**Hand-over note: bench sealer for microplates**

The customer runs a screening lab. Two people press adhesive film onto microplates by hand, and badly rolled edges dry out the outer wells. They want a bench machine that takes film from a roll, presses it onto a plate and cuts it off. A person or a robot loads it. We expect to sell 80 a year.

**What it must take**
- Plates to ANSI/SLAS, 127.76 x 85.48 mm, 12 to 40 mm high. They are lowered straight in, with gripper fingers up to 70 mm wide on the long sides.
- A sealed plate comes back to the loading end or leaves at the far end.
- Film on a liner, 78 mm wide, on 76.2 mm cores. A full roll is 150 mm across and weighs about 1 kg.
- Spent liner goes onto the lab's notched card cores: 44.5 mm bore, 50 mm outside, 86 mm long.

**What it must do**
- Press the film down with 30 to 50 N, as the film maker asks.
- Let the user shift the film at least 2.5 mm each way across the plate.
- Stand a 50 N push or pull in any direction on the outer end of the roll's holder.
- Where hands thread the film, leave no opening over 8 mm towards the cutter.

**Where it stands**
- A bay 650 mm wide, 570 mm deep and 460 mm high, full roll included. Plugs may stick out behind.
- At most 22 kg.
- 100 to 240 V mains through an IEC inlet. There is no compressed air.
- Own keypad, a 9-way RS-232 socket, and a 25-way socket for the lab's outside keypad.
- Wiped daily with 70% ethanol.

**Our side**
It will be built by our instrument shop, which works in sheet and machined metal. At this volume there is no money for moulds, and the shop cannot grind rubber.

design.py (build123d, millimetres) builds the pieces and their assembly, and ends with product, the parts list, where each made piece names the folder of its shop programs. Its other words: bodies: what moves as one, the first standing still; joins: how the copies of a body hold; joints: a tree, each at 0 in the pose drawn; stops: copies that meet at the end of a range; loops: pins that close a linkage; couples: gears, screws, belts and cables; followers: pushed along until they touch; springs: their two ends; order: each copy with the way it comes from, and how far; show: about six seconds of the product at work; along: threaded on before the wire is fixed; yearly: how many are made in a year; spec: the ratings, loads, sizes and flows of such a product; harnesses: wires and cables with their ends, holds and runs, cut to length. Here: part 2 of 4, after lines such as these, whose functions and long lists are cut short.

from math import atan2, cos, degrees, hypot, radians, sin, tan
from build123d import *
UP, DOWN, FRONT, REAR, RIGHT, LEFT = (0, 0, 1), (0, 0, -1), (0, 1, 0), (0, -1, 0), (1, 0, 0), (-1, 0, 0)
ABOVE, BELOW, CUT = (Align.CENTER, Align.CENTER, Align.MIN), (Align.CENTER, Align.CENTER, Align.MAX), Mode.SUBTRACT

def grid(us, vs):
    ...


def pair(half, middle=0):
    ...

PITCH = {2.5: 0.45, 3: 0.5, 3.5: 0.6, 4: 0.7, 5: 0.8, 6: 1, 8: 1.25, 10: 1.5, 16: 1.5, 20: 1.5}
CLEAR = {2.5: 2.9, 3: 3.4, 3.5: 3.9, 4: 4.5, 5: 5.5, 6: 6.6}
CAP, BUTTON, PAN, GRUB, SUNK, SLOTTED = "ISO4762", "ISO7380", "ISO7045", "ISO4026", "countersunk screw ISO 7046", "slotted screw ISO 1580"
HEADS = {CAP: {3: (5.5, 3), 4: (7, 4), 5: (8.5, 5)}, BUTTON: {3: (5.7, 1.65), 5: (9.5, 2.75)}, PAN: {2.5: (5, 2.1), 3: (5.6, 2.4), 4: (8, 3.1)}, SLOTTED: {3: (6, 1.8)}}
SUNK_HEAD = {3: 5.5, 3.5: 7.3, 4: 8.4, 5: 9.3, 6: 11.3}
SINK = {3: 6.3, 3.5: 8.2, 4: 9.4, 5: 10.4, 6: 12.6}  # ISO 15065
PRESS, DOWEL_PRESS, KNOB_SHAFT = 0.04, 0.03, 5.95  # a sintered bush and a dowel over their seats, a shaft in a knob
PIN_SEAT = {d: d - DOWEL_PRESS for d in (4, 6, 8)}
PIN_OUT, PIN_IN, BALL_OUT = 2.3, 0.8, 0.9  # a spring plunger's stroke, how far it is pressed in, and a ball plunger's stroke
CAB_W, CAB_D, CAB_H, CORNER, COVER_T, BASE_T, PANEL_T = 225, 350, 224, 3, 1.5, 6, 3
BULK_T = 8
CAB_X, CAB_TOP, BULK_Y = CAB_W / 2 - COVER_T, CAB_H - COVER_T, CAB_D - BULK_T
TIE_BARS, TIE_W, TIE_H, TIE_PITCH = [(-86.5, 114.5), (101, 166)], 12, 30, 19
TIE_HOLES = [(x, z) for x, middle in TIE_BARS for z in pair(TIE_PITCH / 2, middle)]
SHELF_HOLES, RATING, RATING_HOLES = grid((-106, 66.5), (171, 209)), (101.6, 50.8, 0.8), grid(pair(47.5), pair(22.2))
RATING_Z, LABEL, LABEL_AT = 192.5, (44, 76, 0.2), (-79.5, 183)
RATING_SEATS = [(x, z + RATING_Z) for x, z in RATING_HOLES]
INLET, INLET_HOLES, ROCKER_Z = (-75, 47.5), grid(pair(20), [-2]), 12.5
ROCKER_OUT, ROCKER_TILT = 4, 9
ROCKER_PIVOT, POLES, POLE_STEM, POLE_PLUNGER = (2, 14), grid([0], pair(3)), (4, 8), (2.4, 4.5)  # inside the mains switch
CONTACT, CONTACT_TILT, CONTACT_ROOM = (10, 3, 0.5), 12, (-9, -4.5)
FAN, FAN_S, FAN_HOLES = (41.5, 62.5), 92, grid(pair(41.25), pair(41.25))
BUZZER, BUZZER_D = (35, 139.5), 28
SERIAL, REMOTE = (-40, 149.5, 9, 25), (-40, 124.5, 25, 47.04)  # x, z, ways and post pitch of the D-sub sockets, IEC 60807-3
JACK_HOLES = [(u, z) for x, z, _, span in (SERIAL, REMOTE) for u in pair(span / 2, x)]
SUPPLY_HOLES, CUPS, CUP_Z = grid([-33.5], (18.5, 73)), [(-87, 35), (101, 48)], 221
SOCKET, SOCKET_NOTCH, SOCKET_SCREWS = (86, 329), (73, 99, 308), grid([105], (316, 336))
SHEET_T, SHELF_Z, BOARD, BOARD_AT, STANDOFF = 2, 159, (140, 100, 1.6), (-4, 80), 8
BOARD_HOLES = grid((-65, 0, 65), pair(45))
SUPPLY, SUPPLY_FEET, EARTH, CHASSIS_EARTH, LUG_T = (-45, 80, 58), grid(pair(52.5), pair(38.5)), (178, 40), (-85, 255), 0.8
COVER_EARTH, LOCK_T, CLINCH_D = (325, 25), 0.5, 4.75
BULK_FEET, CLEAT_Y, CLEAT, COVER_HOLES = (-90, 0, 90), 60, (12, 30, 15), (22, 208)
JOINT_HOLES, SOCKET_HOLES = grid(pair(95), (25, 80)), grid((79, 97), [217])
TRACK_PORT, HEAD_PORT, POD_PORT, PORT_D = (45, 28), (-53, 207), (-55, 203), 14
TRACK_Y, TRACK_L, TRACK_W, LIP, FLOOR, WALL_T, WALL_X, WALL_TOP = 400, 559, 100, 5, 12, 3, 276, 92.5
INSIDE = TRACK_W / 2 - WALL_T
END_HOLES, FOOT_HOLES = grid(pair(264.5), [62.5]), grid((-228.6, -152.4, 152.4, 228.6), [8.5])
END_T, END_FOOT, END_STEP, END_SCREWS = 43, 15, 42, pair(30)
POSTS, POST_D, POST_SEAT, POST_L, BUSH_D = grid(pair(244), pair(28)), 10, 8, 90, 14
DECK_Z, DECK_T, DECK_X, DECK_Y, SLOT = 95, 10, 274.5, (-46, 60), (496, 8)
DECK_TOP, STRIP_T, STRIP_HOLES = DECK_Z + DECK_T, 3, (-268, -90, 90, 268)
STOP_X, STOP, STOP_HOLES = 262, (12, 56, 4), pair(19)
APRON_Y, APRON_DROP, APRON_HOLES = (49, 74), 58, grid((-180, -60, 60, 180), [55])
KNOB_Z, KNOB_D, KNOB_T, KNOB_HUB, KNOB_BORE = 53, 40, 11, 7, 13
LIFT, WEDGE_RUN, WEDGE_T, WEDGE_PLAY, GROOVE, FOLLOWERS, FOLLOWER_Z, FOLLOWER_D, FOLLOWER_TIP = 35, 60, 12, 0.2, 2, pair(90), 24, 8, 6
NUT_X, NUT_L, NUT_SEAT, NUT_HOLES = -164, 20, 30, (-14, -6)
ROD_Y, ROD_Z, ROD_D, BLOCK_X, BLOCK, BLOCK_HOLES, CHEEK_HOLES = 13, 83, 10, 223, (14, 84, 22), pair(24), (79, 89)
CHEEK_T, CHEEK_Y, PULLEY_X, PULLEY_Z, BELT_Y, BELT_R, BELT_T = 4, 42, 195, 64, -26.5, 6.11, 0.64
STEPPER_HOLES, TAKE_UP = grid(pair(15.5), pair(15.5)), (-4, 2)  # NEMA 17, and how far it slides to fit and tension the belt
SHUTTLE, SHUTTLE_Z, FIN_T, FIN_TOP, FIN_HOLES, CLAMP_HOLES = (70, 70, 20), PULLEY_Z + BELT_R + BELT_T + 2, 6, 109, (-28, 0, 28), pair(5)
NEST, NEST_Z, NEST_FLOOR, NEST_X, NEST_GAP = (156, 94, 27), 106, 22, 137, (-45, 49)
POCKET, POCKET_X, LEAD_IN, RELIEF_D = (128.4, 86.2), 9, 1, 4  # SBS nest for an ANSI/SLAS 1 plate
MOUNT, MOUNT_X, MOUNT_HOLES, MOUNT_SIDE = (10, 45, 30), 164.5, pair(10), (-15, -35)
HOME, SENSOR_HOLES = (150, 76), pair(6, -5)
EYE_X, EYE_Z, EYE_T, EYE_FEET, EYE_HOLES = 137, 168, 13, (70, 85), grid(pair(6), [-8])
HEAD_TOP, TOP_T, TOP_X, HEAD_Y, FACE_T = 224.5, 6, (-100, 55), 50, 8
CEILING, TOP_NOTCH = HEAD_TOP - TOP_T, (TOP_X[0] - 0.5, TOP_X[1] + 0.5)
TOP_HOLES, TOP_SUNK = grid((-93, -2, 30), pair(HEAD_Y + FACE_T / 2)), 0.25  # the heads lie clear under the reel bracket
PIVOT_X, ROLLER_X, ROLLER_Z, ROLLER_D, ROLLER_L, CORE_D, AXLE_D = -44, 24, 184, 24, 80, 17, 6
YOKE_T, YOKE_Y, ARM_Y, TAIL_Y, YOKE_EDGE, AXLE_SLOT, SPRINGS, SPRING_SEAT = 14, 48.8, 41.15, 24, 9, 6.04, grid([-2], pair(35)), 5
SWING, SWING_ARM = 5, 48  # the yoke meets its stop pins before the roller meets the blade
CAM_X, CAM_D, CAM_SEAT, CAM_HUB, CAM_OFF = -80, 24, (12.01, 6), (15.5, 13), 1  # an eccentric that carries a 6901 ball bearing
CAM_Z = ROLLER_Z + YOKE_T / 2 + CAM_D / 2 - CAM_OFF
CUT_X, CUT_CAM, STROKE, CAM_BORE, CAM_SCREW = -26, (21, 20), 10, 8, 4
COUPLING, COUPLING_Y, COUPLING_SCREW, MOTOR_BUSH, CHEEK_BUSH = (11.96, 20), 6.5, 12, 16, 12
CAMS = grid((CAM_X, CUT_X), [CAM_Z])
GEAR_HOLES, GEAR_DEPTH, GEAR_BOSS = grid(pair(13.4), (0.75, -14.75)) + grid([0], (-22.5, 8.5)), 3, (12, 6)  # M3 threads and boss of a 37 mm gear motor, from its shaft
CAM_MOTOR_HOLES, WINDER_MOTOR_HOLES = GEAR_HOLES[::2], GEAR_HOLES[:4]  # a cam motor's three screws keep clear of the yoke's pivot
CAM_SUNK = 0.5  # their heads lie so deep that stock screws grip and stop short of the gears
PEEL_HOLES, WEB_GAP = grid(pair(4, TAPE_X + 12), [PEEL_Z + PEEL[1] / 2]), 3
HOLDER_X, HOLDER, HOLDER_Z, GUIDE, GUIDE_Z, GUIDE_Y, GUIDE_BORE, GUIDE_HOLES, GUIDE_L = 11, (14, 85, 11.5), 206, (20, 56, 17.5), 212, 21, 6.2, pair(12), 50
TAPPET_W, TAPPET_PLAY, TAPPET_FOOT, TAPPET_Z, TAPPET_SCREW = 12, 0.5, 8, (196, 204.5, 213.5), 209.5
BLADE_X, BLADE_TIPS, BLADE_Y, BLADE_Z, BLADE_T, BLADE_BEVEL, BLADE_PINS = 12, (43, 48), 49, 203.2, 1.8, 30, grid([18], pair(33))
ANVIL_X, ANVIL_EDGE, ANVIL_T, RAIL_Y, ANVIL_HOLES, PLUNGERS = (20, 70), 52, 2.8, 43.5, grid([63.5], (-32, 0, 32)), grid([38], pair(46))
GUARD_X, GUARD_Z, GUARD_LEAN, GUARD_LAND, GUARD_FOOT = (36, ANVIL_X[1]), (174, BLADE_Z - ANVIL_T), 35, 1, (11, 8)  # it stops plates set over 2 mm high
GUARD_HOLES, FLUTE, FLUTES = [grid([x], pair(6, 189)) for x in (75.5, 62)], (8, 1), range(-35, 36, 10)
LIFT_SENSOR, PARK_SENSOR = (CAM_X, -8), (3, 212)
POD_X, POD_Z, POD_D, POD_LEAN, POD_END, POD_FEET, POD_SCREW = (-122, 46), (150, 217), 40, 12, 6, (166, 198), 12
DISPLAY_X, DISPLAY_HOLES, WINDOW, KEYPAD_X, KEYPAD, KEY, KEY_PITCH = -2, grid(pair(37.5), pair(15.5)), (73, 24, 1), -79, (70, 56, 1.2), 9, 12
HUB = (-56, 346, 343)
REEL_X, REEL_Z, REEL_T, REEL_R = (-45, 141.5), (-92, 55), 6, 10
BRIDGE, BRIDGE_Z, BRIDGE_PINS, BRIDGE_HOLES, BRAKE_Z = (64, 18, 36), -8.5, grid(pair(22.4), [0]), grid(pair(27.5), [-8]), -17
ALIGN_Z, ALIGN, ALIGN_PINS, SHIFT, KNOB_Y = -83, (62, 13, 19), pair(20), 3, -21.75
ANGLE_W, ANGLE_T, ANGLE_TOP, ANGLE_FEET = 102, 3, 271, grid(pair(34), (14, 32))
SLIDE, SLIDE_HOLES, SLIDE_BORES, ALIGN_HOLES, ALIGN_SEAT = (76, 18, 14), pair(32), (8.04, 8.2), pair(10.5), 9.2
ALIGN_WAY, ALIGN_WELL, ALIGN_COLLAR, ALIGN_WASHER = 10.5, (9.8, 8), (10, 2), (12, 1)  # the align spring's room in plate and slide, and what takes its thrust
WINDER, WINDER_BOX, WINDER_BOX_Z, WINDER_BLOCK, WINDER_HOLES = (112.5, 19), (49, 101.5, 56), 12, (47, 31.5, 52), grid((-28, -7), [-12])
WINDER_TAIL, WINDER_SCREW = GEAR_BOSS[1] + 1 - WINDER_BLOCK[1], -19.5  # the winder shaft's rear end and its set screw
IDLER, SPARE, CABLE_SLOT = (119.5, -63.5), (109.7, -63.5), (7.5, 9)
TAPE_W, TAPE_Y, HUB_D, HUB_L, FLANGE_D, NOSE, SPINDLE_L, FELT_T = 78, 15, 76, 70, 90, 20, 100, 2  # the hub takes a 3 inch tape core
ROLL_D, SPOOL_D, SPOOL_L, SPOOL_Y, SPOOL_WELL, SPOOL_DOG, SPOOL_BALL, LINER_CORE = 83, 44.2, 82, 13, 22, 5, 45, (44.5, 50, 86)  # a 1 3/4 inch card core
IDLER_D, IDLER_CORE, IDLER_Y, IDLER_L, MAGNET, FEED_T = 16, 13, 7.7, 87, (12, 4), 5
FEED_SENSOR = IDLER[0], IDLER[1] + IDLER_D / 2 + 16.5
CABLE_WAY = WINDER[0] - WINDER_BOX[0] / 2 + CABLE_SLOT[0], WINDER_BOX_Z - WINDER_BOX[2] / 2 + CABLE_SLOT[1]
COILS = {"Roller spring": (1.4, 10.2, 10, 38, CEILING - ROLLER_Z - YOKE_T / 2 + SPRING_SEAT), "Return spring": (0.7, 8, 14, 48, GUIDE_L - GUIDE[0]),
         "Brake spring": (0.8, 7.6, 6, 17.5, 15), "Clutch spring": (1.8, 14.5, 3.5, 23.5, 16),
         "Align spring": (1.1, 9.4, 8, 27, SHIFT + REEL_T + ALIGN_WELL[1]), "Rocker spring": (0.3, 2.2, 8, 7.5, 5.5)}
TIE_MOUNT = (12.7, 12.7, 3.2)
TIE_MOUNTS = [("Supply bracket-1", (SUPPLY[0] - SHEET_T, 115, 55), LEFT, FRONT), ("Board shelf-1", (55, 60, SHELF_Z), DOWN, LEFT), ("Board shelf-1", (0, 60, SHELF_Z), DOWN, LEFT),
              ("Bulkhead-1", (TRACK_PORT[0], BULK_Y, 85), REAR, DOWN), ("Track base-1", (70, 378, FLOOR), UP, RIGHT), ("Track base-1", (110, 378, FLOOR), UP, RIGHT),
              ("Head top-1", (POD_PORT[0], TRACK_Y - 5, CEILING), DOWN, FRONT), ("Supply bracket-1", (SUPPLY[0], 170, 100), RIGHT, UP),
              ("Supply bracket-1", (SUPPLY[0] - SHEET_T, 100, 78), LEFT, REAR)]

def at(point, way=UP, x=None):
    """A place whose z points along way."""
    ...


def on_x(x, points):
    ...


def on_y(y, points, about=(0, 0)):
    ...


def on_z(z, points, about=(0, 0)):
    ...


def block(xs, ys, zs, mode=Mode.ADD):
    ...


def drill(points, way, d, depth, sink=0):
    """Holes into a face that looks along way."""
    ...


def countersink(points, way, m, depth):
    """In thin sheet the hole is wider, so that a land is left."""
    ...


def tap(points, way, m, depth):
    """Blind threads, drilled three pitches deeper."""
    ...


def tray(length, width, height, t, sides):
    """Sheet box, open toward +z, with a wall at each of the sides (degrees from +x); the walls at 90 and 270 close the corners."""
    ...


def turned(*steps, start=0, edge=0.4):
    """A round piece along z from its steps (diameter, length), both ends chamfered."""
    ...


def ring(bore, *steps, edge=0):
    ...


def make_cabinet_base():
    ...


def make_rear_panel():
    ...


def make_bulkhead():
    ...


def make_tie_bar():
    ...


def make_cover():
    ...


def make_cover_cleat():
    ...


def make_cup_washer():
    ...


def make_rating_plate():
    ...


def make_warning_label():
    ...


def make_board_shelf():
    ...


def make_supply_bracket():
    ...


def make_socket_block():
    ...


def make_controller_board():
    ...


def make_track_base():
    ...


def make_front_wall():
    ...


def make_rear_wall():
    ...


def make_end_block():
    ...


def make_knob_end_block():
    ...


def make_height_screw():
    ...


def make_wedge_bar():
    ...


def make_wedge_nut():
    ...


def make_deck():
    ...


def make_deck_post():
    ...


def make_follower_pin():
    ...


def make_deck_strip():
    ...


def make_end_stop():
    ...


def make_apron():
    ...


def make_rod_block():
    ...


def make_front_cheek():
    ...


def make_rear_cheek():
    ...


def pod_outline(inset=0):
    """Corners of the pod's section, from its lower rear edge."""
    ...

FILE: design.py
def make_reel_slide():
    with BuildPart() as slide:
        block(pair(SLIDE[0] / 2), (0, SLIDE[1]), pair(SLIDE[2] / 2))
        for xs, d in ((ALIGN_PINS[:1], SLIDE_BORES[0]), (ALIGN_PINS[1:], SLIDE_BORES[1]), ([0], 6), (SLIDE_HOLES, CLEAR[4])):
            drill(on_y(0, grid(xs, [0])), REAR, d, SLIDE[1])
        drill(on_y(SLIDE[1], grid(SLIDE_HOLES, [0])), FRONT, 8, 4)
        drill([(0, 0, 0)], REAR, *ALIGN_WELL)
    return slide.part


def make_brake_bridge():
    with BuildPart() as bridge:
        block(pair(BRIDGE[0] / 2), (-BRIDGE[1], 0), pair(BRIDGE[2] / 2, BRIDGE_Z))
        drill(on_y(0, BRIDGE_PINS), FRONT, PIN_SEAT[6], BRIDGE[1])
        drill(on_y(0, BRIDGE_HOLES), FRONT, CLEAR[3], BRIDGE[1])
        drill(on_y(-BRIDGE[1], BRIDGE_HOLES), REAR, 6, 3.2)
        drill([(0, 0, BRAKE_Z)], FRONT, 8, BRIDGE[1])
        drill([(0, 0, BRAKE_Z)], FRONT, 8.5, 9)
        drill([(0, 0, 0)], FRONT, 15, 1)  # clears the spindle screw's head
    return bridge.part


def make_brake_screw():
    return turned((KNOB_SHAFT, KNOB_BORE), (8, REEL_T + 1 - COILS["Brake spring"][4] - KNOB_Y), (5.3, 3), start=-KNOB_BORE)


def make_brake_plate():
    with BuildPart() as plate:
        add(ring(12.5, (HUB_D, 3)))
        drill(on_z(0, BRIDGE_PINS), DOWN, 6.6, 3)
    return plate.part


def make_brake_felt():
    return ring(54, (HUB_D, FELT_T))


def make_supply_spindle():
    with BuildPart() as spindle:
        add(turned((11.9, SPINDLE_L), edge=0.3))
        tap([(0, 0, 0)], DOWN, 6, 12)
        tap([(0, 0, SPINDLE_L)], UP, 5, 11)
    return spindle.part


def make_supply_hub():
    return ring(12, (FLANGE_D, 3), (HUB_D, HUB_L), (NOSE - 2.4, 3), (NOSE, TAPE_W - HUB_L + 10), edge=0.8)


def make_hub_flange():
    return ring(NOSE, (FLANGE_D, 5), (36, 10), edge=0.8)


def make_winder_block():
    up = WINDER[1] - WINDER_BOX_Z
    with BuildPart() as mount:
        block(pair(WINDER_BLOCK[0] / 2), (-WINDER_BLOCK[1], 0), pair(WINDER_BLOCK[2] / 2, -up))
        drill([(0, 0, 0)], FRONT, GEAR_BOSS[0], WINDER_BLOCK[1])  # centres the motor on the bush
        drill([(0, 0, 0)], FRONT, MOTOR_BUSH, WINDER_BLOCK[1] - GEAR_BOSS[1])
        drill(on_y(0, [CABLE_WAY], (-WINDER[0], -WINDER[1])), FRONT, 5.2, WINDER_BLOCK[1])
        drill(on_y(0, WINDER_MOTOR_HOLES), FRONT, CLEAR[3], WINDER_BLOCK[1])
        drill([(0, WINDER_SCREW, WINDER_BLOCK[2] / 2 - up)], UP, 5.5, WINDER_BLOCK[2] / 2 - up)  # way to the set screw
        for x, way in ((-WINDER_BLOCK[0] / 2, LEFT), (WINDER_BLOCK[0] / 2, RIGHT)):
            tap([(x, y, z - WINDER[1]) for y, z in WINDER_HOLES], way, 2.5, 6)
    return mount.part


def make_winder_box():
    wide, long, high = WINDER_BOX
    with BuildPart() as box:
        add(tray(wide, long, high, 1, (0, 90, 180)))
        with BuildSketch(Plane.XZ.offset(-long / 2)):
            with Locations((CABLE_SLOT[0] - wide / 2, high)):
                Rectangle(5.2, 2 * CABLE_SLOT[1])
                with Locations((0, -CABLE_SLOT[1])):
                    Circle(3)  # the cable's grommet snaps in here
        extrude(amount=1, mode=CUT)
        for x, way in ((-wide / 2, LEFT), (wide / 2, RIGHT)):
            drill([(x, -y - long / 2, WINDER_BOX_Z + high / 2 - z) for y, z in WINDER_HOLES], way, CLEAR[2.5], 1)
    return box.part


def make_winder_shaft():
    with BuildPart() as shaft:
        add(turned((11.96, REEL_T + 2 - WINDER_TAIL), (25, 3), (9.9, FELT_T + SPOOL_L - SPOOL_WELL + 10), (8, 20), start=WINDER_TAIL))
        drill([(0, 0, WINDER_TAIL)], DOWN, 6, 16)
        drill([(0, -6, WINDER_SCREW)], REAR, 3, 6)
    return shaft.part


def make_clutch_felt():
    return ring(10.5, (25, FELT_T))


def make_liner_spool():  # a screw's head drives the card core and a sprung ball keeps it on
    with BuildPart() as spool:
        add(ring(10, (SPOOL_D, SPOOL_L), edge=1))
        drill([(0, 0, SPOOL_L)], UP, 22, SPOOL_WELL)
        tap([(0, -SPOOL_D / 2, SPOOL_DOG)], REAR, 3, 11)
        tap([(0, -SPOOL_D / 2, SPOOL_BALL)], REAR, 5, 12.5)
        drill([(0, -SPOOL_D / 2, SPOOL_BALL)], REAR, 5 - PITCH[5], SPOOL_D)  # way to the slot in the plunger's back
    return spool.part


def make_idler_pin():
    return turned((6, REEL_T + 8), (13, IDLER_Y - REEL_T - 0.2), (7.8, IDLER_L + 0.4), (6, 0.75), (7.8, 2), start=-8)


def make_idler_roller():  # it measures the tape, 1.6 mm to each pole of its ring magnet
    return ring(8, (MAGNET[0] + 0.12, MAGNET[1]), (IDLER_CORE + 0.3, IDLER_L - MAGNET[1]), edge=0.3)


def make_idler_sleeve():
    return ring(IDLER_CORE, (IDLER_D, TAPE_W + 2))


def make_spring(name):
    wire, outside, _, _, fitted = COILS[name]
    return ring(outside - 2 * wire, (outside, fitted))


# Bought parts

def make_screw(kind, d, length):
    head, high = HEADS.get(kind, {}).get(d, (SUNK_HEAD.get(d), 0))
    with BuildPart() as screw:
        Cylinder(d / 2, length, align=BELOW)
        if kind == SUNK:
            Cone(d / 2, SINK[d] / 2, (SINK[d] - d) / 2, align=BELOW)
            Cylinder(head / 2, length, align=BELOW, mode=Mode.INTERSECT)
        if high:
            Cylinder(head / 2, high, align=ABOVE)
            fillet(screw.edges().group_by(Axis.Z)[-1], high * (0.1 if kind == CAP else 0.7))
        with BuildSketch(Plane.XY.offset(high)):
            if kind == SLOTTED:
                Rectangle(head, 0.8)
            elif kind in (SUNK, PAN):
                Rectangle(d, d / 4.5)
                Rectangle(d / 4.5, d)
            else:
                RegularPolygon(d * {CAP: 0.4, BUTTON: 0.32, GRUB: 0.25}[kind], 6, major_radius=False)
        extrude(amount=-(0.55 * high or 0.35 * d), mode=CUT)
    return screw.part


def make_hexagon(flats, high, bore=0, stud=(0, 0), collar=0):
    """Nuts and pillars: a hexagon, threaded from the top, on a stud or under a nylon collar."""
    with BuildPart() as piece:
        with BuildSketch():
            RegularPolygon(flats / 2, 6, major_radius=False)
        extrude(amount=high)
        if collar:
            Cylinder(flats * 0.46, high + collar, align=ABOVE)
        if stud[0]:
            Cylinder(stud[0] / 2, stud[1], align=BELOW)
        drill([(0, 0, high + collar)], UP, bore, min(12, high - 1) if stud[0] else high + collar)
    return piece.part


def make_clip(groove, outside, t):
    with BuildPart() as clip:
        add(ring(groove, (outside, t)))
        block((0, outside), pair(0.42 * groove), (0, t), CUT)
    return clip.part


def make_shoulder_screw(d, length, m, thread, head, high):
    with BuildPart() as screw:
        add(turned((m, thread), (d - 0.03, length), (head, high), start=-thread))
        with BuildSketch(Plane.XY.offset(length + high)):
            RegularPolygon(d / 4, 6, major_radius=False)
        extrude(amount=-3, mode=CUT)
    return screw.part


def make_preload_screw():
    with BuildPart() as screw:
        add(make_screw(GRUB, 10, TOP_T))
        Cylinder(3.5, TOP_T + 5, align=BELOW)
        with BuildSketch():
            RegularPolygon(2.5, 6, major_radius=False)
        extrude(amount=-4, mode=CUT)
    return screw.part


def make_knob():
    high = KNOB_HUB + KNOB_T
    with BuildPart() as knob:
        add(turned((18, KNOB_HUB), (KNOB_D, KNOB_T), edge=1))
        with Locations((0, 0, KNOB_HUB)), PolarLocations(KNOB_D / 2 + 0.2, 44):
            Cylinder(0.9, KNOB_T, align=ABOVE, mode=CUT)
        with Locations((0, 0, high)):
            Torus(8.5, 0.6, mode=CUT)
        drill([(0, 0, 0)], DOWN, 6, KNOB_BORE)
        drill([(9, 0, KNOB_HUB / 2)], RIGHT, 3, 9)
    return knob.part


def make_inlet():
    well, swing = pair(6, ROCKER_Z), Vector(POLE_STEM[0] / 2, -POLE_STEM[1]).rotate(Axis.Z, ROCKER_TILT).X
    with BuildPart() as inlet:
        with BuildSketch():
            RectangleRounded(30, 58, 3)
            with Locations(*INLET_HOLES):
                Circle(5)
            make_hull()
        extrude(amount=2.5)
        with BuildSketch(Plane.XY.offset(5)):
            RectangleRounded(27, 51.5, 1.5)
        extrude(amount=-32)
        block(pair(13.5), (24, 27.5), (0, 5))
        with BuildSketch(Plane.XY.offset(5)):  # IEC 60320 C14
            Polygon((-12.3, -8.5), (-12.3, -20), (-7.3, -25), (7.3, -25), (12.3, -20), (12.3, -8.5), align=None)
        extrude(amount=-16.5, mode=CUT)
        with Locations((-7, -14.5, -12), (7, -14.5, -12), (0, -18.5, -12)):
            Box(2, 4, 15, align=ABOVE)
        block(pair(8), well, (-3, 5), CUT)
        block(pair(swing), well, (CONTACT_ROOM[1], 0), CUT)  # its walls stop the rocker's stems
        block(pair(8), well, CONTACT_ROOM, CUT)
        block(pair(0.4), well, (CONTACT_ROOM[0], CONTACT_Z - CONTACT[2]))  # the contact blades' fulcrum
        with Locations(at((0, ROCKER_Z, ROCKER_OUT), FRONT)):
            Cylinder(ROCKER_PIVOT[0] / 2 + 0.05, ROCKER_PIVOT[1] + 0.4, mode=CUT)
        for xs, ys in ((pair(13.5), (23.2, 23.8)), ((-5.3, -4.7), (23.8, 27.5)), ((4.7, 5.3), (23.8, 27.5))):
            block(xs, ys, (4.2, 5), CUT)  # the fuse door's seams
        with Locations((-7, 10, -27), (7, 10, -27), (0, -18.5, -27)):
            Box(0.8, 4.8, 7, align=BELOW)
        countersink(on_z(2.5, INLET_HOLES), UP, 3, 2.5)
    return inlet.part


def make_rocker():
    with BuildPart() as rocker:
        with BuildSketch(Plane.XZ):
            Polygon((-7.2, 3.2), (-6.6, -3), (6.6, -3), (7.2, 3.2), (0, 1.8), align=None)
        extrude(amount=5.8, both=True)
        Cylinder(ROCKER_PIVOT[0] / 2, ROCKER_PIVOT[1], rotation=(90, 0, 0))
        with Locations(*POLES):  # a stem for each pole's spring and plunger
            Cylinder(POLE_STEM[0] / 2, POLE_STEM[1], align=BELOW)
        drill(on_z(0, POLES), UP, POLE_PLUNGER[0] + 0.1, POLE_STEM[1])
    return rocker.part


def make_rocker_plunger():  # it snaps the rocker over as it passes the contact blade's fulcrum
    d, length = POLE_PLUNGER
    with BuildPart() as plunger, Locations((0, 0, length - d / 2)):
        Cylinder(d / 2, length - d / 2, align=BELOW)
        Sphere(d / 2)
    return plunger.part


def make_contact_blade():
    half, t = CONTACT[0] / 2, CONTACT[2]
    drop = half * tan(radians(CONTACT_TILT))
    with BuildPart() as blade:
        with BuildSketch(Plane.XZ):
            Polygon((0, 0), (0, -t), (t, -t), (half, -drop - t), (half, -drop), align=None)
            mirror(about=Plane.YZ)
        extrude(amount=CONTACT[1] / 2, both=True)
    return blade.part


def make_fan_frame():
    with BuildPart() as frame:
        with BuildSketch(Plane.XY, Plane.XY.offset(21)):
            RectangleRounded(FAN_S, FAN_S, 4)
        extrude(amount=4)
        Cylinder(FAN_S / 2 - 0.2, 25, align=ABOVE)
        Cylinder(FAN_S / 2 - 2, 25, align=ABOVE, mode=CUT)
        Cylinder(18, 3, align=ABOVE)
        for turn in (30, 120):
            Box(FAN_S - 2, 4, 3, rotation=(0, 0, turn), align=ABOVE)
        drill(on_z(0, FAN_HOLES), DOWN, 4.3, 25)
    return frame.part


def make_fan_rotor():
    with BuildPart() as rotor:
        add(turned((36, 21), start=3.4, edge=1))
        with Locations((0, 0, 14)), PolarLocations(29, 7):
            Box(25, 22, 1.2, rotation=(42, 0, 0))
    return rotor.part


def make_fan_guard():
    with BuildPart() as guard:
        with BuildSketch() as web:
            for r in (46, 38.5, 31, 23.5):
                Circle(r + 1.1)
                Circle(r - 1.1, mode=CUT)
            Circle(16)
            for k in range(5):
                with BuildLine(mode=Mode.PRIVATE) as spoke:
                    ThreePointArc(*[Vector(r, 0).rotate(Axis.Z, a + 72 * k) for r, a in ((15, 124), (29, 90), (53, 58))])
                SlotArc(spoke.wire(), 2)
            Rectangle(FAN_S - 2, FAN_S - 2, mode=Mode.INTERSECT)
        extrude(amount=2.5)
        with BuildSketch():
            RectangleRounded(FAN_S + 2, FAN_S + 2, 5)
            with BuildSketch(mode=CUT) as mouth:
                Rectangle(FAN_S - 4, FAN_S - 4)
                chamfer(mouth.vertices(), 15)
        extrude(amount=4.5)
        countersink(on_z(4.5, FAN_HOLES), UP, 3.5, 4.5)
    return guard.part


def make_buzzer():
    with BuildPart() as buzzer:
        add(turned((34, 16), (BUZZER_D, PANEL_T + 12), start=-PANEL_T - 16))
        with BuildSketch(Plane.XY.offset(12)):
            for r in (11, 7.6, 4.2):
                Circle(r)
                Circle(r - 1.8, mode=CUT)
            with PolarLocations(6, 3, 90):
                Rectangle(12, 1.4, mode=CUT)
            Circle(1)
        extrude(amount=-3, mode=CUT)
    return buzzer.part


def make_buzzer_ring():
    with BuildPart() as nut:
        add(ring(BUZZER_D, (35, 9)))
        fillet(nut.edges().group_by(Axis.Z)[-1].sort_by(SortBy.RADIUS)[-1], 2.5)
    return nut.part


def make_d_sub(ways, span):
    with BuildPart() as socket:
        with BuildSketch():
            RectangleRounded(span + 6, 12.5, 1)
        extrude(amount=0.8)
        with BuildSketch() as shell:
            Trapezoid(span - 8, 8, 80, rotation=180)
            fillet(shell.vertices(), 2)
        extrude(amount=6.5)
        with BuildSketch():
            RectangleRounded(span - 5.7, 10.7, 2.7)
        extrude(amount=-7)
        drill([((k - (ways - 1) / 2) * 1.385, 1.42 * (-1) ** k, 6.5) for k in range(ways)], UP, 1.3, 5)
        drill(on_z(0, grid(pair(span / 2), [0])), DOWN, 3.2, 0.8)
    return socket.part


def make_round_socket():
    with BuildPart() as socket:
        add(turned((16, 10), (20, 1.5), (12, 6), start=-10))
        drill([(0, 0, 7.5)], UP, 8, 6)
    return socket.part


def make_round_plug():
    with BuildPart() as plug:
        add(turned((18, 6), (13, 13.5), (15.5, 6)))
        for z, r, ribs in ((0.5, 9, 6), (20, 7.6, 12)):
            with Locations((0, 0, z)), PolarLocations(r, ribs):
                Box(1.4, 1.6, 5, align=ABOVE)
        drill([(0, 0, 0)], DOWN, 12, 5.5)
    return plug.part


def make_supply():
    with BuildPart() as supply:
        block((-64.5, 47.5), pair(48.5), (0, 30))
        block((47.5, 64.5), pair(48.5), (0, 6))
        block((47.5, 62.5), (-46, 22), (0, 20))
        drill(on_z(30, grid(range(-56, 41, 12), range(-36, 37, 12))), UP, 6, 2)
        drill(on_z(0, SUPPLY_FEET), DOWN, 3, 4)
    return supply.part


def make_stepper():
    with BuildPart() as motor:
        Box(42.3, 42.3, 48, align=BELOW)  # NEMA 17
        chamfer(motor.edges().filter_by(Axis.Z), 4.5)
        Cylinder(11, 2, align=ABOVE)
        block(pair(6), (21, 27), (-46, -38))
        drill([(0, 0, 2)], UP, 5.1, 10)
        drill(on_z(0, STEPPER_HOLES), UP, 3, 4.5)
    return motor.part


def make_gear_motor():
    with BuildPart() as motor:
        with Locations((0, 7, 0)):
            add(turned((34.5, 31), (37, 24), start=-55))
            with Locations((-11, 0, -55), (11, 0, -55)):
                Box(0.5, 3, 5, align=BELOW)
        add(turned(GEAR_BOSS, edge=0))
        drill([(0, 0, 6)], UP, 6.06, 12)
        drill([(x, -z, 0) for x, z in GEAR_HOLES], UP, 3, GEAR_DEPTH)
    return motor.part


def make_motor_shaft(d, length, flat):
    with BuildPart() as shaft:
        add(turned((d, length + 5.9), start=-5.9))
        block(pair(d), (-d, 0.5 - d / 2), (length - flat, length), CUT)
    return shaft.part


def make_pulley(hub):
    with BuildPart() as pulley:
        add(ring(5, (16, hub + 1), (2 * BELT_R, 7), (16, 1)))
        with Locations((0, 0, hub + 1)), PolarLocations(BELT_R - 0.15, 20):  # GT2
            Cylinder(0.6, 7, align=ABOVE, mode=CUT)
        if hub:
            drill([(0, -8, hub / 2)], REAR, 3, 8)
    return pulley.part


def make_belt():
    with BuildPart() as belt:
        with BuildSketch(Plane.XZ):
            SlotCenterToCenter(2 * PULLEY_X, 2 * (BELT_R + BELT_T))
            SlotCenterToCenter(2 * PULLEY_X, 2 * BELT_R, mode=CUT)
        extrude(amount=3, both=True)
    return belt.part


def make_plunger(length, edge, mouth, room):
    with BuildPart() as body:
        add(turned((5, length), start=-length, edge=edge))
        drill([(0, 0, 0)], UP, *mouth)
        drill([(0, 0, -mouth[1])], UP, *room)  # holds the spring
        block(pair(2.5), pair(0.4), pair(0.9, -length), CUT)
    return body.part


def make_plunger_pin():
    with BuildPart() as pin:
        add(turned((3.1, 1.02), (2.4, 3.05), start=-1.77, edge=0))
        fillet(pin.edges().sort_by(Axis.Z)[-1], 1)
    return pin.part


def make_plunger_ball():
    with BuildPart() as ball, Locations((0, 0, BALL_OUT - 1.5)):
        Sphere(1.5)
    return ball.part


def make_liner_core():
    with BuildPart() as core:
        add(ring(LINER_CORE[0], LINER_CORE[1:]))
        block(pair(3), (-LINER_CORE[1], 0), (0, SPOOL_DOG + 3), CUT)
    return core.part


def make_lock_washer(d):
    with BuildPart() as washer:
        add(ring(d + 0.25, (2 * d, LOCK_T)))
        with PolarLocations(d, 10):
            Box(d / 2, 0.5, LOCK_T, align=ABOVE, mode=CUT)
    return washer.part


def make_earth_tab():
    with BuildPart() as tab:
        add(turned((8, LUG_T), edge=0))
        block((-7, 0), pair(3.15), (0, LUG_T))
        block((-7, LUG_T - 7), pair(3.15), (0, 9))
        Hole(2.15)
    return tab.part


def make_flat_sensor(t=6):  # it senses at the end away from the screws
    with BuildPart() as sensor:
        Box(32, 12, t, align=ABOVE)
        countersink(on_z(t, grid(SENSOR_HOLES, [0])), UP, 3, t)
    return sensor.part


def make_plate_sensor():
    with BuildPart() as sensor:
        block(pair(10), (-EYE_T, 0), (-12, 10))
        fillet(sensor.edges().filter_by(Axis.Y), 1)
        drill([(0, 0, 0)], FRONT, 7, 0.5)
        drill(on_y(0, EYE_HOLES), FRONT, 3.2, EYE_T)
    return sensor.part


def make_panel_unit(holes, width, height):
    """A board on four pillars, behind a panel at z = 0."""
    with BuildPart() as unit:
        block(pair(width / 2), pair(height / 2), (-8.6, -7))
        block(pair(8), pair(4), (-12, -8.6))
        with Locations(*holes):
            Cylinder(2.4, 7, align=BELOW)
        drill(on_z(0, holes), UP, 2.5, 6)
    return unit.part


def make_display():
    with BuildPart() as display:
        add(make_panel_unit(DISPLAY_HOLES, 80, 36))
        Box(71, 24, 7, align=BELOW)
    return display.part


def make_keypad():  # its membrane lies on a rigid back, whose rim is stuck on round the opening
    wide, high, t = KEYPAD
    with BuildPart() as keypad:
        with BuildSketch(Plane.XY.offset(COVER_T)):
            RectangleRounded(wide, high, 2)
        extrude(amount=t)
        block(pair(2.5 * KEY_PITCH), pair(2 * KEY_PITCH), (-8.6, COVER_T))
        block(pair(8), pair(4), (-12, -8.6))
        with Locations(*on_z(COVER_T + t, KEYS)):
            Box(KEY, KEY, 0.3, align=ABOVE)
    return keypad.part


def make_cable_bush():
    with BuildPart() as bush:
        add(turned((17, 1.5), (PORT_D - 0.2, BULK_T + 0.1), edge=0))
        with Locations((0, 0, BULK_T + 1.6)):
            Cone(PORT_D / 2 + 0.45, PORT_D / 2 - 0.4, 1.9, align=ABOVE)
        Hole(5.5)
        with Locations((0, 0, 3)), PolarLocations(0, 2, angular_range=180):
            Box(20, 1.5, 10, align=ABOVE, mode=CUT)
    return bush.part


def make_tie_mount():
    with BuildPart() as mount:
        Box(*TIE_MOUNT[:2], 1, align=ABOVE)
        Box(5, 7, TIE_MOUNT[2], align=ABOVE)
        block(pair(1.6), pair(3.5), (1, 2.3), CUT)
    return mount.part


def make_microplate():  # ANSI/SLAS 1 to 4
    with BuildPart() as plate:
        for length, width, high in ((127.76, 85.48, 2.41), (123.5, 81.2, 14.35)):
            with BuildSketch():
                RectangleRounded(length, width, 3)
            extrude(amount=high)
        with Locations((0, 0, 14.35)), GridLocations(9, 9, 12, 8):
            Cylinder(3.4, 10.9, align=BELOW, mode=CUT)
    return plate.part


# Places that follow from the sizes
COVER_SEATS = grid([BULK_Y + BULK_T / 2], COVER_HOLES) + [(CLEAT_Y, BASE_T + CLEAT[2] / 2)]
STOP_SEATS, GUIDE_SEATS = grid(pair(STOP_X), STOP_HOLES), grid([HOLDER_X - GUIDE[0] / 2], GUIDE_HOLES)
LIFT_SEATS, FEED_SEATS = [[(x, middle - u) for u in SENSOR_HOLES] for x, middle in (LIFT_SENSOR, FEED_SENSOR)]
PARK_SEATS = [(PARK_SENSOR[0] + u, PARK_SENSOR[1]) for u in SENSOR_HOLES]
GEAR_SEATS = [(x + u, z + v) for x, z in CAMS for u, v in CAM_MOTOR_HOLES]
YOKE_STOP = tuple(Vector(PIVOT_X, ROLLER_Z) + Vector(SWING_ARM, YOKE_T / 2 + 3).rotate(Axis.Z, SWING))[:2]
BLADE_EDGE = [(x - BLADE_X, y) for x, y in zip(BLADE_TIPS, pair(BLADE_Y))]
POD_ENDS = POD_X[0] + POD_END / 2, POD_X[1] - POD_END / 2
POD_SEATS, KEYS = grid(POD_ENDS, POD_FEET), [(KEY_PITCH * (u - 2), KEY_PITCH * (1.5 - v)) for u, v in grid(range(5), range(4))]
POD_UNIT_HOLES = [(u - DISPLAY_X, v) for u, v in DISPLAY_HOLES]
POD_WAY = (0, cos(radians(POD_LEAN)), sin(radians(POD_LEAN)))
POD_FACE = Plane((0, *[(a + b) / 2 for a, b in zip(*pod_outline()[1:3])]), x_dir=LEFT, z_dir=POD_WAY)

MOTOR_Y, BOARD_Z, FACE_Y = TRACK_Y - CHEEK_Y - CHEEK_T, SHELF_Z + STANDOFF, TRACK_Y + HEAD_Y
TRACK, REEL, POD, MIDDLE = Pos(0, TRACK_Y, 0), Pos(HUB), Pos(0, FACE_Y + FACE_T, POD_Z[0]), (0, TRACK_Y)
FACE = POD * POD_FACE.location
ROCKER = at((INLET[0], -ROCKER_OUT, INLET[1] + ROCKER_Z), REAR) * Rot(0, -ROCKER_TILT, 0)
POLE_SEATS, POLE_REACH = [ROCKER * at(p, DOWN) for p in on_z(0, POLES)], COILS["Rocker spring"][4] + POLE_PLUNGER[1] - POLE_PLUNGER[0] / 2
CONTACT_Z = ROCKER_OUT - (POLE_REACH * cos(radians(ROCKER_TILT + CONTACT_TILT)) + POLE_PLUNGER[0] / 2) / cos(radians(CONTACT_TILT))
KNOBS = [at((-WALL_X - 1, TRACK_Y, KNOB_Z), LEFT), *[REEL * at((0, KNOB_Y, z), REAR) for z in (ALIGN_Z, BRAKE_Z)]]
MOTORS, PULLEY = [at(p, FRONT) for p in on_y(BULK_Y, CAMS)], at((PULLEY_X, MOTOR_Y, PULLEY_Z), FRONT)
CAM = MOTORS[0] * Pos(0, -CAM_OFF, COUPLING_Y + COUPLING[1])
CUTTER_CAM = at((CUT_X - STROKE / 2, TRACK_Y - TAPPET_W / 2 - 1, CAM_Z), FRONT, UP)
WIND = REEL * at((WINDER[0], 0, WINDER[1]), FRONT)
SPOOL_CATCH = WIND * at((0, BALL_OUT - LINER_CORE[0] / 2, SPOOL_Y + SPOOL_BALL), REAR)
PLATE = NEST_X + POCKET_X, TRACK_Y, NEST_Z + NEST_FLOOR
GROMMET = CABLE_WAY[0], 0.5 - WINDER_BOX[1], CABLE_WAY[1]
SPOOL_END, CLAMP_Z = SPOOL_Y + SPOOL_L - SPOOL_WELL, PULLEY_Z + BELT_R - SHEET_T
# Earth joints, each between toothed washers: the mains lead under a nut of its own, the bonds above it, base, cover and panel
STUD = at((SUPPLY[0] - SHEET_T, *EARTH), LEFT)
BONDS, BASE_BOND, COVER_BOND = STUD * Pos(0, 0, 2 * LOCK_T + LUG_T + 3.2), at((*CHASSIS_EARTH, BASE_T)), at((-CAB_X, *COVER_EARTH), RIGHT)
PANEL_BOND = at(on_y(PANEL_T, INLET_HOLES, INLET)[0], FRONT)
EARTH_STACKS = (STUD, 1), (BONDS, 3), (COVER_BOND, 1), (BASE_BOND, 2)


def stacked(place, lugs=0, washers=1):
    return place * Pos(0, 0, lugs * LUG_T + washers * LOCK_T)


def seats(points, way, frame=Pos()):
    return [frame * at(p, way) for p in points]


def both(points, half, frame=Pos(), axis="y"):
    """Seats on two opposite faces."""
    return seats(on_y(-half, points), REAR, frame) + seats(on_y(half, points), FRONT, frame) if axis == "y" else \
        seats(on_x(-half, points), LEFT, frame) + seats(on_x(half, points), RIGHT, frame)


SCREWS = {
    "Base screw": (SUNK, 3, 12, seats(on_z(0, grid(BULK_FEET, [BULK_Y + BULK_T / 2]) + grid(pair(CAB_X - CLEAT[0] / 2), pair(9, CLEAT_Y))), DOWN)),
    "Tie bar screw": (SUNK, 5, 20, seats(on_y(CAB_D, TIE_HOLES), FRONT)),
    "Panel screw": (SUNK, 5, 16, seats(on_y(0, TIE_HOLES), REAR)),
    "Shelf screw": (CAP, 3, 10, seats(on_y(-0.8, SHELF_HOLES), REAR)),
    "Rating screw": (SLOTTED, 3, 4, seats(on_y(-RATING[2], RATING_SEATS), REAR)),
    "Inlet screw": (SUNK, 3, 12, seats(on_y(-2.5, INLET_HOLES, INLET), REAR)),
    "Fan screw": (SUNK, 3.5, 16, seats(on_y(-4.5, FAN_HOLES, FAN), REAR)),
    "Bracket screw": (SUNK, 3.5, 10, seats(on_y(0, SUPPLY_HOLES), REAR)),
    "Supply screw": (PAN, 3, 5, seats(on_x(-SHEET_T, SUPPLY_FEET), LEFT, Pos(SUPPLY))),
    "Earth screw": (PAN, 4, 8, [stacked(*EARTH_STACKS[3], 2)]),
    "Board screw": (PAN, 3, 6, seats(on_z(BOARD_Z + BOARD[2], BOARD_HOLES, BOARD_AT), UP)),
    "Socket block screw": (SUNK, 3, 12, seats(on_y(CAB_D, SOCKET_HOLES), FRONT)),
    "Cover screw": (BUTTON, 3, 8, both(COVER_SEATS, CAB_W / 2, axis="x")),
    "Cover top screw": (SUNK, 3, 8, seats(on_z(CAB_H, SOCKET_SCREWS), UP)),
    "Cup screw": (SUNK, 4, 12, seats(on_z(CAB_H + 0.6, CUPS), UP)),
    "End block screw": (SUNK, 4, 16, seats(on_z(0, grid(pair(WALL_X - END_FOOT / 2), END_SCREWS), MIDDLE), DOWN)),
    "Rear wall screw": (CAP, 3, 10, seats(on_y(-TRACK_W / 2, END_HOLES + FOOT_HOLES), REAR, TRACK)),
    "Front wall screw": (CAP, 3, 10, seats(on_y(TRACK_W / 2, END_HOLES + FOOT_HOLES), FRONT, TRACK)),
    "Joint screw": (SUNK, 4, 10, seats(on_y(-INSIDE, JOINT_HOLES), FRONT, TRACK)),
    "Sensor bracket screw": (CAP, 3, 6, seats(on_y(CAB_D - WALL_T, grid([EYE_X], EYE_FEET)), REAR)),
    "Plate sensor screw": (CAP, 3, 16, seats(on_y(CAB_D - WALL_T - EYE_T, EYE_HOLES, (EYE_X, EYE_Z)), REAR)),
    "Wedge nut screw": (CAP, 4, 16, seats(on_z(NUT_SEAT + 6, grid(NUT_HOLES, [0]), (NUT_X, TRACK_Y)), UP)),
    "Knob screw": (GRUB, 3, 6, [knob * at((KNOB_SHAFT / 2 + 6 - 0.02, 0, KNOB_HUB / 2), RIGHT) for knob in KNOBS]),
    "Deck screw": (SUNK, 4, 20, seats(on_z(DECK_TOP, grid(pair(BLOCK_X), BLOCK_HOLES)), UP, TRACK)),
    "Strip screw": (SUNK, 3, 10, seats(on_y(DECK_Y[0] - STRIP_T, grid(STRIP_HOLES, [DECK_Z + DECK_T / 2])), REAR, TRACK)),
    "Post screw": (GRUB, 4, 8, both([(x, DECK_Z + DECK_T / 2) for x, _ in POSTS[::2]], POSTS[1][1] + POST_SEAT / 2 + 8 - 0.02, TRACK)),
    "Stop screw": (CAP, 3, 12, seats(on_z(DECK_TOP + STOP[2], STOP_SEATS), UP, TRACK)),
    "Apron screw": (BUTTON, 3, 8, seats(on_z(DECK_TOP + COVER_T, APRON_HOLES), UP, TRACK)),
    "Rod screw": (GRUB, 4, 5, seats(on_z(ROD_Z - ROD_D / 2 - 5 + 0.02, grid(pair(BLOCK_X), pair(ROD_Y))), DOWN, TRACK)),
    "Cheek screw": (SUNK, 4, 12, both(grid(pair(BLOCK_X), CHEEK_HOLES), CHEEK_Y + CHEEK_T, TRACK)),
    "Stepper screw": (CAP, 3, 8, seats(on_z(CHEEK_T, STEPPER_HOLES), UP, PULLEY)),
    "Pulley screw": (GRUB, 3, 6, seats([(0, -8, CHEEK_T + CHEEK_Y + BELT_Y - 8)], REAR, PULLEY)),
    "Stud screw": (SUNK, 4, 10, seats([(-PULLEY_X, MOTOR_Y, PULLEY_Z)], REAR)),
    "Mount screw": (CAP, 3, 10, seats(on_y(MOTOR_Y + CHEEK_T, grid([MOUNT_X], MOUNT_HOLES), (0, PULLEY_Z)), FRONT)),
    "Drive box screw": (BUTTON, 3, 8, seats([(MOUNT_X - MOUNT[0] / 2 - COVER_T, MOTOR_Y + y, PULLEY_Z) for y in MOUNT_SIDE], LEFT)),
    "Home sensor screw": (SUNK, 3, 10, seats(on_y(MOTOR_Y + CHEEK_T + 6, grid([0], SENSOR_HOLES), HOME), FRONT)),
    "Clamp screw": (BUTTON, 3, 8, seats(on_z(CLAMP_Z, grid([NEST_X], CLAMP_HOLES), (0, TRACK_Y + BELT_Y)), DOWN)),
    "Nest screw": (CAP, 3, 16, seats(on_z(NEST_Z + NEST_FLOOR - 9, grid(FIN_HOLES, [0]), (NEST_X, TRACK_Y)), UP)),
    "Cam motor screw": (SUNK, 3, 10, seats(on_y(CAB_D - CAM_SUNK, GEAR_SEATS), FRONT)),
    "Coupling screw": (GRUB, 3, 3, [motor * at((0, -5.5, COUPLING_Y + COUPLING_SCREW), REAR) for motor in MOTORS]),
    "Cam screw": (GRUB, 4, 5, [cam * at((0, off - CAM_BORE / 2 - 5 + 0.04, length - CAM_SCREW), REAR)
                               for cam, off, length in ((CAM, CAM_OFF, CAM_SEAT[1] + CAM_HUB[1]), (CUTTER_CAM, STROKE / 2, CUT_CAM[1]))]),
    "Park sensor screw": (SUNK, 3, 12, seats(on_y(CAB_D + 6, PARK_SEATS), FRONT)),
    "Lift sensor screw": (SUNK, 3, 10, seats(on_z(CEILING - 6, LIFT_SEATS), DOWN, TRACK)),
    "Axle screw": (GRUB, 3, 6, seats(on_x(ROLLER_X + YOKE_EDGE - 0.02, grid(pair((YOKE_Y + ARM_Y) / 2), [ROLLER_Z])), RIGHT, TRACK)),
    "Head screw": (SUNK, 3, 14, seats(on_z(HEAD_TOP - TOP_SUNK, TOP_HOLES), UP, TRACK)),
    "Guide screw": (SUNK, 3, 16, seats(on_z(HEAD_TOP - TOP_SUNK, GUIDE_SEATS), UP, TRACK)),
    "Tappet screw": (CAP, 4, 25, seats([(HOLDER_X + HOLDER[0], TRACK_Y, TAPPET_SCREW)], RIGHT)),
    "Counter blade screw": (SUNK, 3, 10, seats(on_z(BLADE_Z, ANVIL_HOLES), UP, TRACK)),
    "Peel screw": (CAP, 4, 16, seats(on_y(BULK_Y, PEEL_HOLES), REAR)),
    "Guard screw": (CAP, 4, 16, seats(on_y(CAB_D + GUARD_FOOT[1], GUARD_HOLES[0]) + on_y(FACE_Y + FACE_T, GUARD_HOLES[1]), FRONT)),
    "Pod end screw": (SUNK, 3, 14, seats(on_y(FACE_Y, POD_SEATS), REAR)),
    "Pod screw": (BUTTON, 3, 8, [s for z, way in ((0, DOWN), (POD_Z[1] - POD_Z[0], UP)) for s in seats(on_z(z, grid(POD_ENDS, [POD_SCREW])), way, POD)]),
    "Pod unit screw": (PAN, 2.5, 6, seats(on_z(0, POD_UNIT_HOLES), UP, FACE)),
    "Reel bracket screw": (CAP, 4, 8, seats(on_z(HEAD_TOP + ANGLE_T, ANGLE_FEET, HUB), UP)),
    "Align block screw": (CAP, 4, 12, seats(on_y(-SHIFT - ANGLE_T - ALIGN_SEAT, grid(ALIGN_HOLES, [ALIGN_Z])), REAR, REEL)),
    "Feed sensor screw": (SUNK, 3, 8, seats(on_y(REEL_T + FEED_T, FEED_SEATS), FRONT, REEL)),
    "Slide screw": (CAP, 4, 20, seats(on_y(REEL_T + SLIDE[1] - 4, grid(SLIDE_HOLES, [ALIGN_Z])), FRONT, REEL)),
    "Bridge screw": (CAP, 3, 20, seats(on_y(3.2 - BRIDGE[1], BRIDGE_HOLES), REAR, REEL)),
    "Spindle screw": (SUNK, 6, 16, seats([(0, 0, 0)], REAR, REEL)),
    "Hub screw": (BUTTON, 5, 10, seats([(0, REEL_T + SPINDLE_L + 1.2, 0)], FRONT, REEL)),
    "Winder motor screw": (SUNK, 3, 40, seats(on_y(REEL_T, WINDER_MOTOR_HOLES, WINDER), FRONT, REEL)),
    "Winder shaft screw": (GRUB, 3, 3, seats([(0, -5.5, WINDER_SCREW)], REAR, WIND)),
    "Spool screw": (CAP, 3, 10, seats([(0, -SPOOL_D / 2, SPOOL_Y + SPOOL_DOG)], REAR, WIND)),
    "Winder box screw": (PAN, 2.5, 6, both(WINDER_HOLES, WINDER_BOX[0] / 2, REEL * Pos(WINDER[0], 0, 0), "x")),
}


def screws(name):
    return many(make_screw(*SCREWS[name][:3]), SCREWS[name][3])


def many(piece, places):
    return [place * piece for place in places]


if __name__ == "__main__":
    assembly = Compound(children=[
        Pos() * make_cabinet_base(),  # Cabinet base-1
        Pos() * make_rear_panel(),  # Rear panel-1
        Pos(0, BULK_Y, 0) * make_bulkhead(),  # Bulkhead-1
        *many(make_tie_bar(), [Pos(x, 0, z) for x, z in TIE_BARS]),  # Tie bar
        Pos() * make_cover(),  # Cover-1
        *many(make_cover_cleat(), [Pos(x, CLEAT_Y, BASE_T) for x in pair(CAB_X - CLEAT[0] / 2)]),  # Cover cleat
        *many(make_cup_washer(), seats(on_z(CUP_Z, CUPS), UP)),  # Cup washer
        Pos(*CUPS[0], CUP_Z - 60) * make_hexagon(7, 60, 4, (4, 6)),  # Long pillar-1
        Pos(*CUPS[1], CUP_Z - 40) * make_hexagon(7, 40, 4, (4, 8)),  # Short pillar-1
        at((0, 0, RATING_Z), REAR) * make_rating_plate(),  # Rating plate-1
        at((LABEL_AT[0], 0, LABEL_AT[1]), REAR) * make_warning_label(),  # Warning label-1
        Pos(0, 0, SHELF_Z) * make_board_shelf(),  # Board shelf-1
        *many(ring(3.2, (9, 0.8)), seats(on_y(0, SHELF_HOLES), REAR)),  # Shelf washer
        *many(make_hexagon(5.5, 2.4, 3), seats(on_y(PANEL_T + SHEET_T, SHELF_HOLES), FRONT)),  # Shelf nut
        at((*CUPS[0], SHELF_Z), DOWN) * make_hexagon(7, 3.2, 4),  # Pillar nut-1
        *many(ring(3, (4.2, STANDOFF)), seats(on_z(SHELF_Z, BOARD_HOLES, BOARD_AT), UP)),  # Standoff
        Pos(*BOARD_AT, BOARD_Z) * make_controller_board(),  # Controller board-1
        Pos(SUPPLY[0], 0, 0) * make_supply_bracket(),  # Supply bracket-1
        *many(ring(3.5, (CLINCH_D + 0.02, 1.4), (7.1, 1.5)), seats(on_y(PANEL_T + SHEET_T - 1.4, SUPPLY_HOLES), FRONT)),  # Bracket nut
        at(SUPPLY, RIGHT) * make_supply(),  # Power supply-1
        STUD * Pos(0, 0, -SHEET_T) * turned((4, 16), edge=0),  # Earth stud-1
        COVER_BOND * Pos(0, 0, -COVER_T) * turned((4, 10), edge=0),  # Cover stud-1
        stacked(COVER_BOND) * make_earth_tab(),  # Earth tab-1
        *many(make_lock_washer(4), [p for place, lugs in EARTH_STACKS for p in (place, stacked(place, lugs))]),  # Earth washer
        *many(make_hexagon(7, 3.2, 4), [stacked(*stack, 2) for stack in EARTH_STACKS[:3]]),  # Earth nut
        *many(make_lock_washer(3), [PANEL_BOND, stacked(PANEL_BOND, 1)]),  # Panel earth washer
        stacked(PANEL_BOND, 1, 2) * make_hexagon(5.5, 2.4, 3),  # Panel earth nut-1
        at((INLET[0], 0, INLET[1]), REAR) * make_inlet(),  # Inlet-1
        ROCKER * make_rocker(),  # Rocker-1
        *many(make_spring("Rocker spring"), POLE_SEATS),  # Rocker spring
        *many(Pos(0, 0, COILS["Rocker spring"][4]) * make_rocker_plunger(), POLE_SEATS),  # Rocker plunger
        *many(make_contact_blade(), seats(on_y(-CONTACT_Z, POLES, (INLET[0], INLET[1] + ROCKER_Z)), REAR)),  # Contact blade
        at((FAN[0], PANEL_T, FAN[1]), FRONT) * make_fan_frame(),  # Fan frame-1
        at((FAN[0], PANEL_T, FAN[1]), FRONT) * make_fan_rotor(),  # Fan rotor-1
        at((FAN[0], 0, FAN[1]), REAR) * make_fan_guard(),  # Fan guard-1
        *many(make_hexagon(6, 2.8, 3.5), seats(on_y(PANEL_T + 4, FAN_HOLES, FAN), FRONT)),  # Fan nut
        at((BUZZER[0], 0, BUZZER[1]), REAR) * make_buzzer(),  # Buzzer-1
        at((BUZZER[0], 0, BUZZER[1]), REAR) * make_buzzer_ring(),  # Buzzer ring-1
        at((SERIAL[0], 0, SERIAL[1]), REAR) * make_d_sub(*SERIAL[2:]),  # Serial socket-1
        at((REMOTE[0], 0, REMOTE[1]), REAR) * make_d_sub(*REMOTE[2:]),  # Keypad socket-1
        *many(make_hexagon(4.75, 5.5, 2.85, (3, 5)), seats(on_y(-0.8, JACK_HOLES), REAR)),  # Jack post
        Pos(*SOCKET, CAB_H) * make_socket_block(),  # Socket block-1
        Pos(*SOCKET, CAB_H) * make_round_socket(),  # Round socket-1
        Pos(*SOCKET, CAB_H + 2) * make_round_plug(),  # Round plug-1
        *many(make_cable_bush(), [*seats(on_y(BULK_Y - 1.5, [TRACK_PORT, HEAD_PORT]), FRONT), at((POD_PORT[0], FACE_Y + FACE_T + 1.5, POD_PORT[1]), REAR)]),  # Cable bush
        *many(make_tie_mount(), [at(*mount[1:]) for mount in TIE_MOUNTS]),  # Tie mount
        TRACK * make_track_base(),  # Track base-1
        Pos(0, TRACK_Y - TRACK_W / 2, 0) * make_rear_wall(),  # Rear wall-1
        Pos(0, TRACK_Y + INSIDE, 0) * make_front_wall(),  # Front wall-1
        Pos(-WALL_X, TRACK_Y, 0) * make_knob_end_block(),  # Knob end block-1
        Pos(WALL_X, TRACK_Y, 0) * Rot(0, 0, 180) * make_end_block(),  # End block-1
        *many(ring(POST_D + 0.04, (BUSH_D + PRESS, 30)), seats(on_z(WALL_TOP, POSTS), DOWN, TRACK)),  # Post bush
        at((3 - WALL_X, TRACK_Y, KNOB_Z), RIGHT) * ring(12.02, (20, 1), (BUSH_D + PRESS, 25)),  # Thrust bush-1
        at((-WALL_X - 1, TRACK_Y, KNOB_Z), RIGHT) * make_height_screw(),  # Height screw-1
        at((END_T - WALL_X + 0.33, TRACK_Y, KNOB_Z), RIGHT) * make_clip(9, 18.5, 1.1),  # Height clip-1
        *many(make_knob(), KNOBS),  # Knob
        TRACK * make_wedge_bar(),  # Wedge bar-1
        Pos(NUT_X, TRACK_Y, NUT_SEAT) * make_wedge_nut(),  # Wedge nut-1
        Pos(0, TRACK_Y, DECK_Z) * make_deck(),  # Deck-1
        Pos(0, TRACK_Y + DECK_Y[0] - STRIP_T, DECK_Z + DECK_T / 2) * make_deck_strip(),  # Deck strip-1
        *many(make_end_stop(), [Pos(x, TRACK_Y, DECK_TOP) for x in pair(STOP_X)]),  # End stop
        Pos(0, TRACK_Y, DECK_TOP) * make_apron(),  # Apron-1
        *many(make_deck_post(), seats(on_z(DECK_TOP, POSTS), DOWN, TRACK)),  # Deck post
        *many(make_rod_block(), [Pos(x, TRACK_Y, DECK_Z) for x in pair(BLOCK_X)]),  # Rod block
        *many(turned((ROD_D - 0.02, 2 * BLOCK_X + BLOCK[0])), seats(on_x(-BLOCK_X - BLOCK[0] / 2, grid(pair(ROD_Y), [ROD_Z])), RIGHT, TRACK)),  # Guide rod
        Pos(0, MOTOR_Y, 0) * make_rear_cheek(),  # Rear cheek-1
        Pos(0, TRACK_Y + CHEEK_Y + CHEEK_T, 0) * Rot(0, 0, 180) * make_front_cheek(),  # Front cheek-1
        *many(make_follower_pin(), seats(on_y(MOTOR_Y, grid(FOLLOWERS, [FOLLOWER_Z])), FRONT)),  # Follower pin
        *many(make_clip(6, 12, 0.7), seats(on_y(CHEEK_Y - 0.73, grid(FOLLOWERS, [FOLLOWER_Z])), FRONT, TRACK)),  # Follower clip
        PULLEY * make_stepper(),  # Stepper-1
        PULLEY * make_motor_shaft(5, 24, 15),  # Stepper shaft-1
        PULLEY * Pos(0, 0, CHEEK_T + CHEEK_Y + BELT_Y - 11.5) * make_pulley(7),  # Drive pulley-1
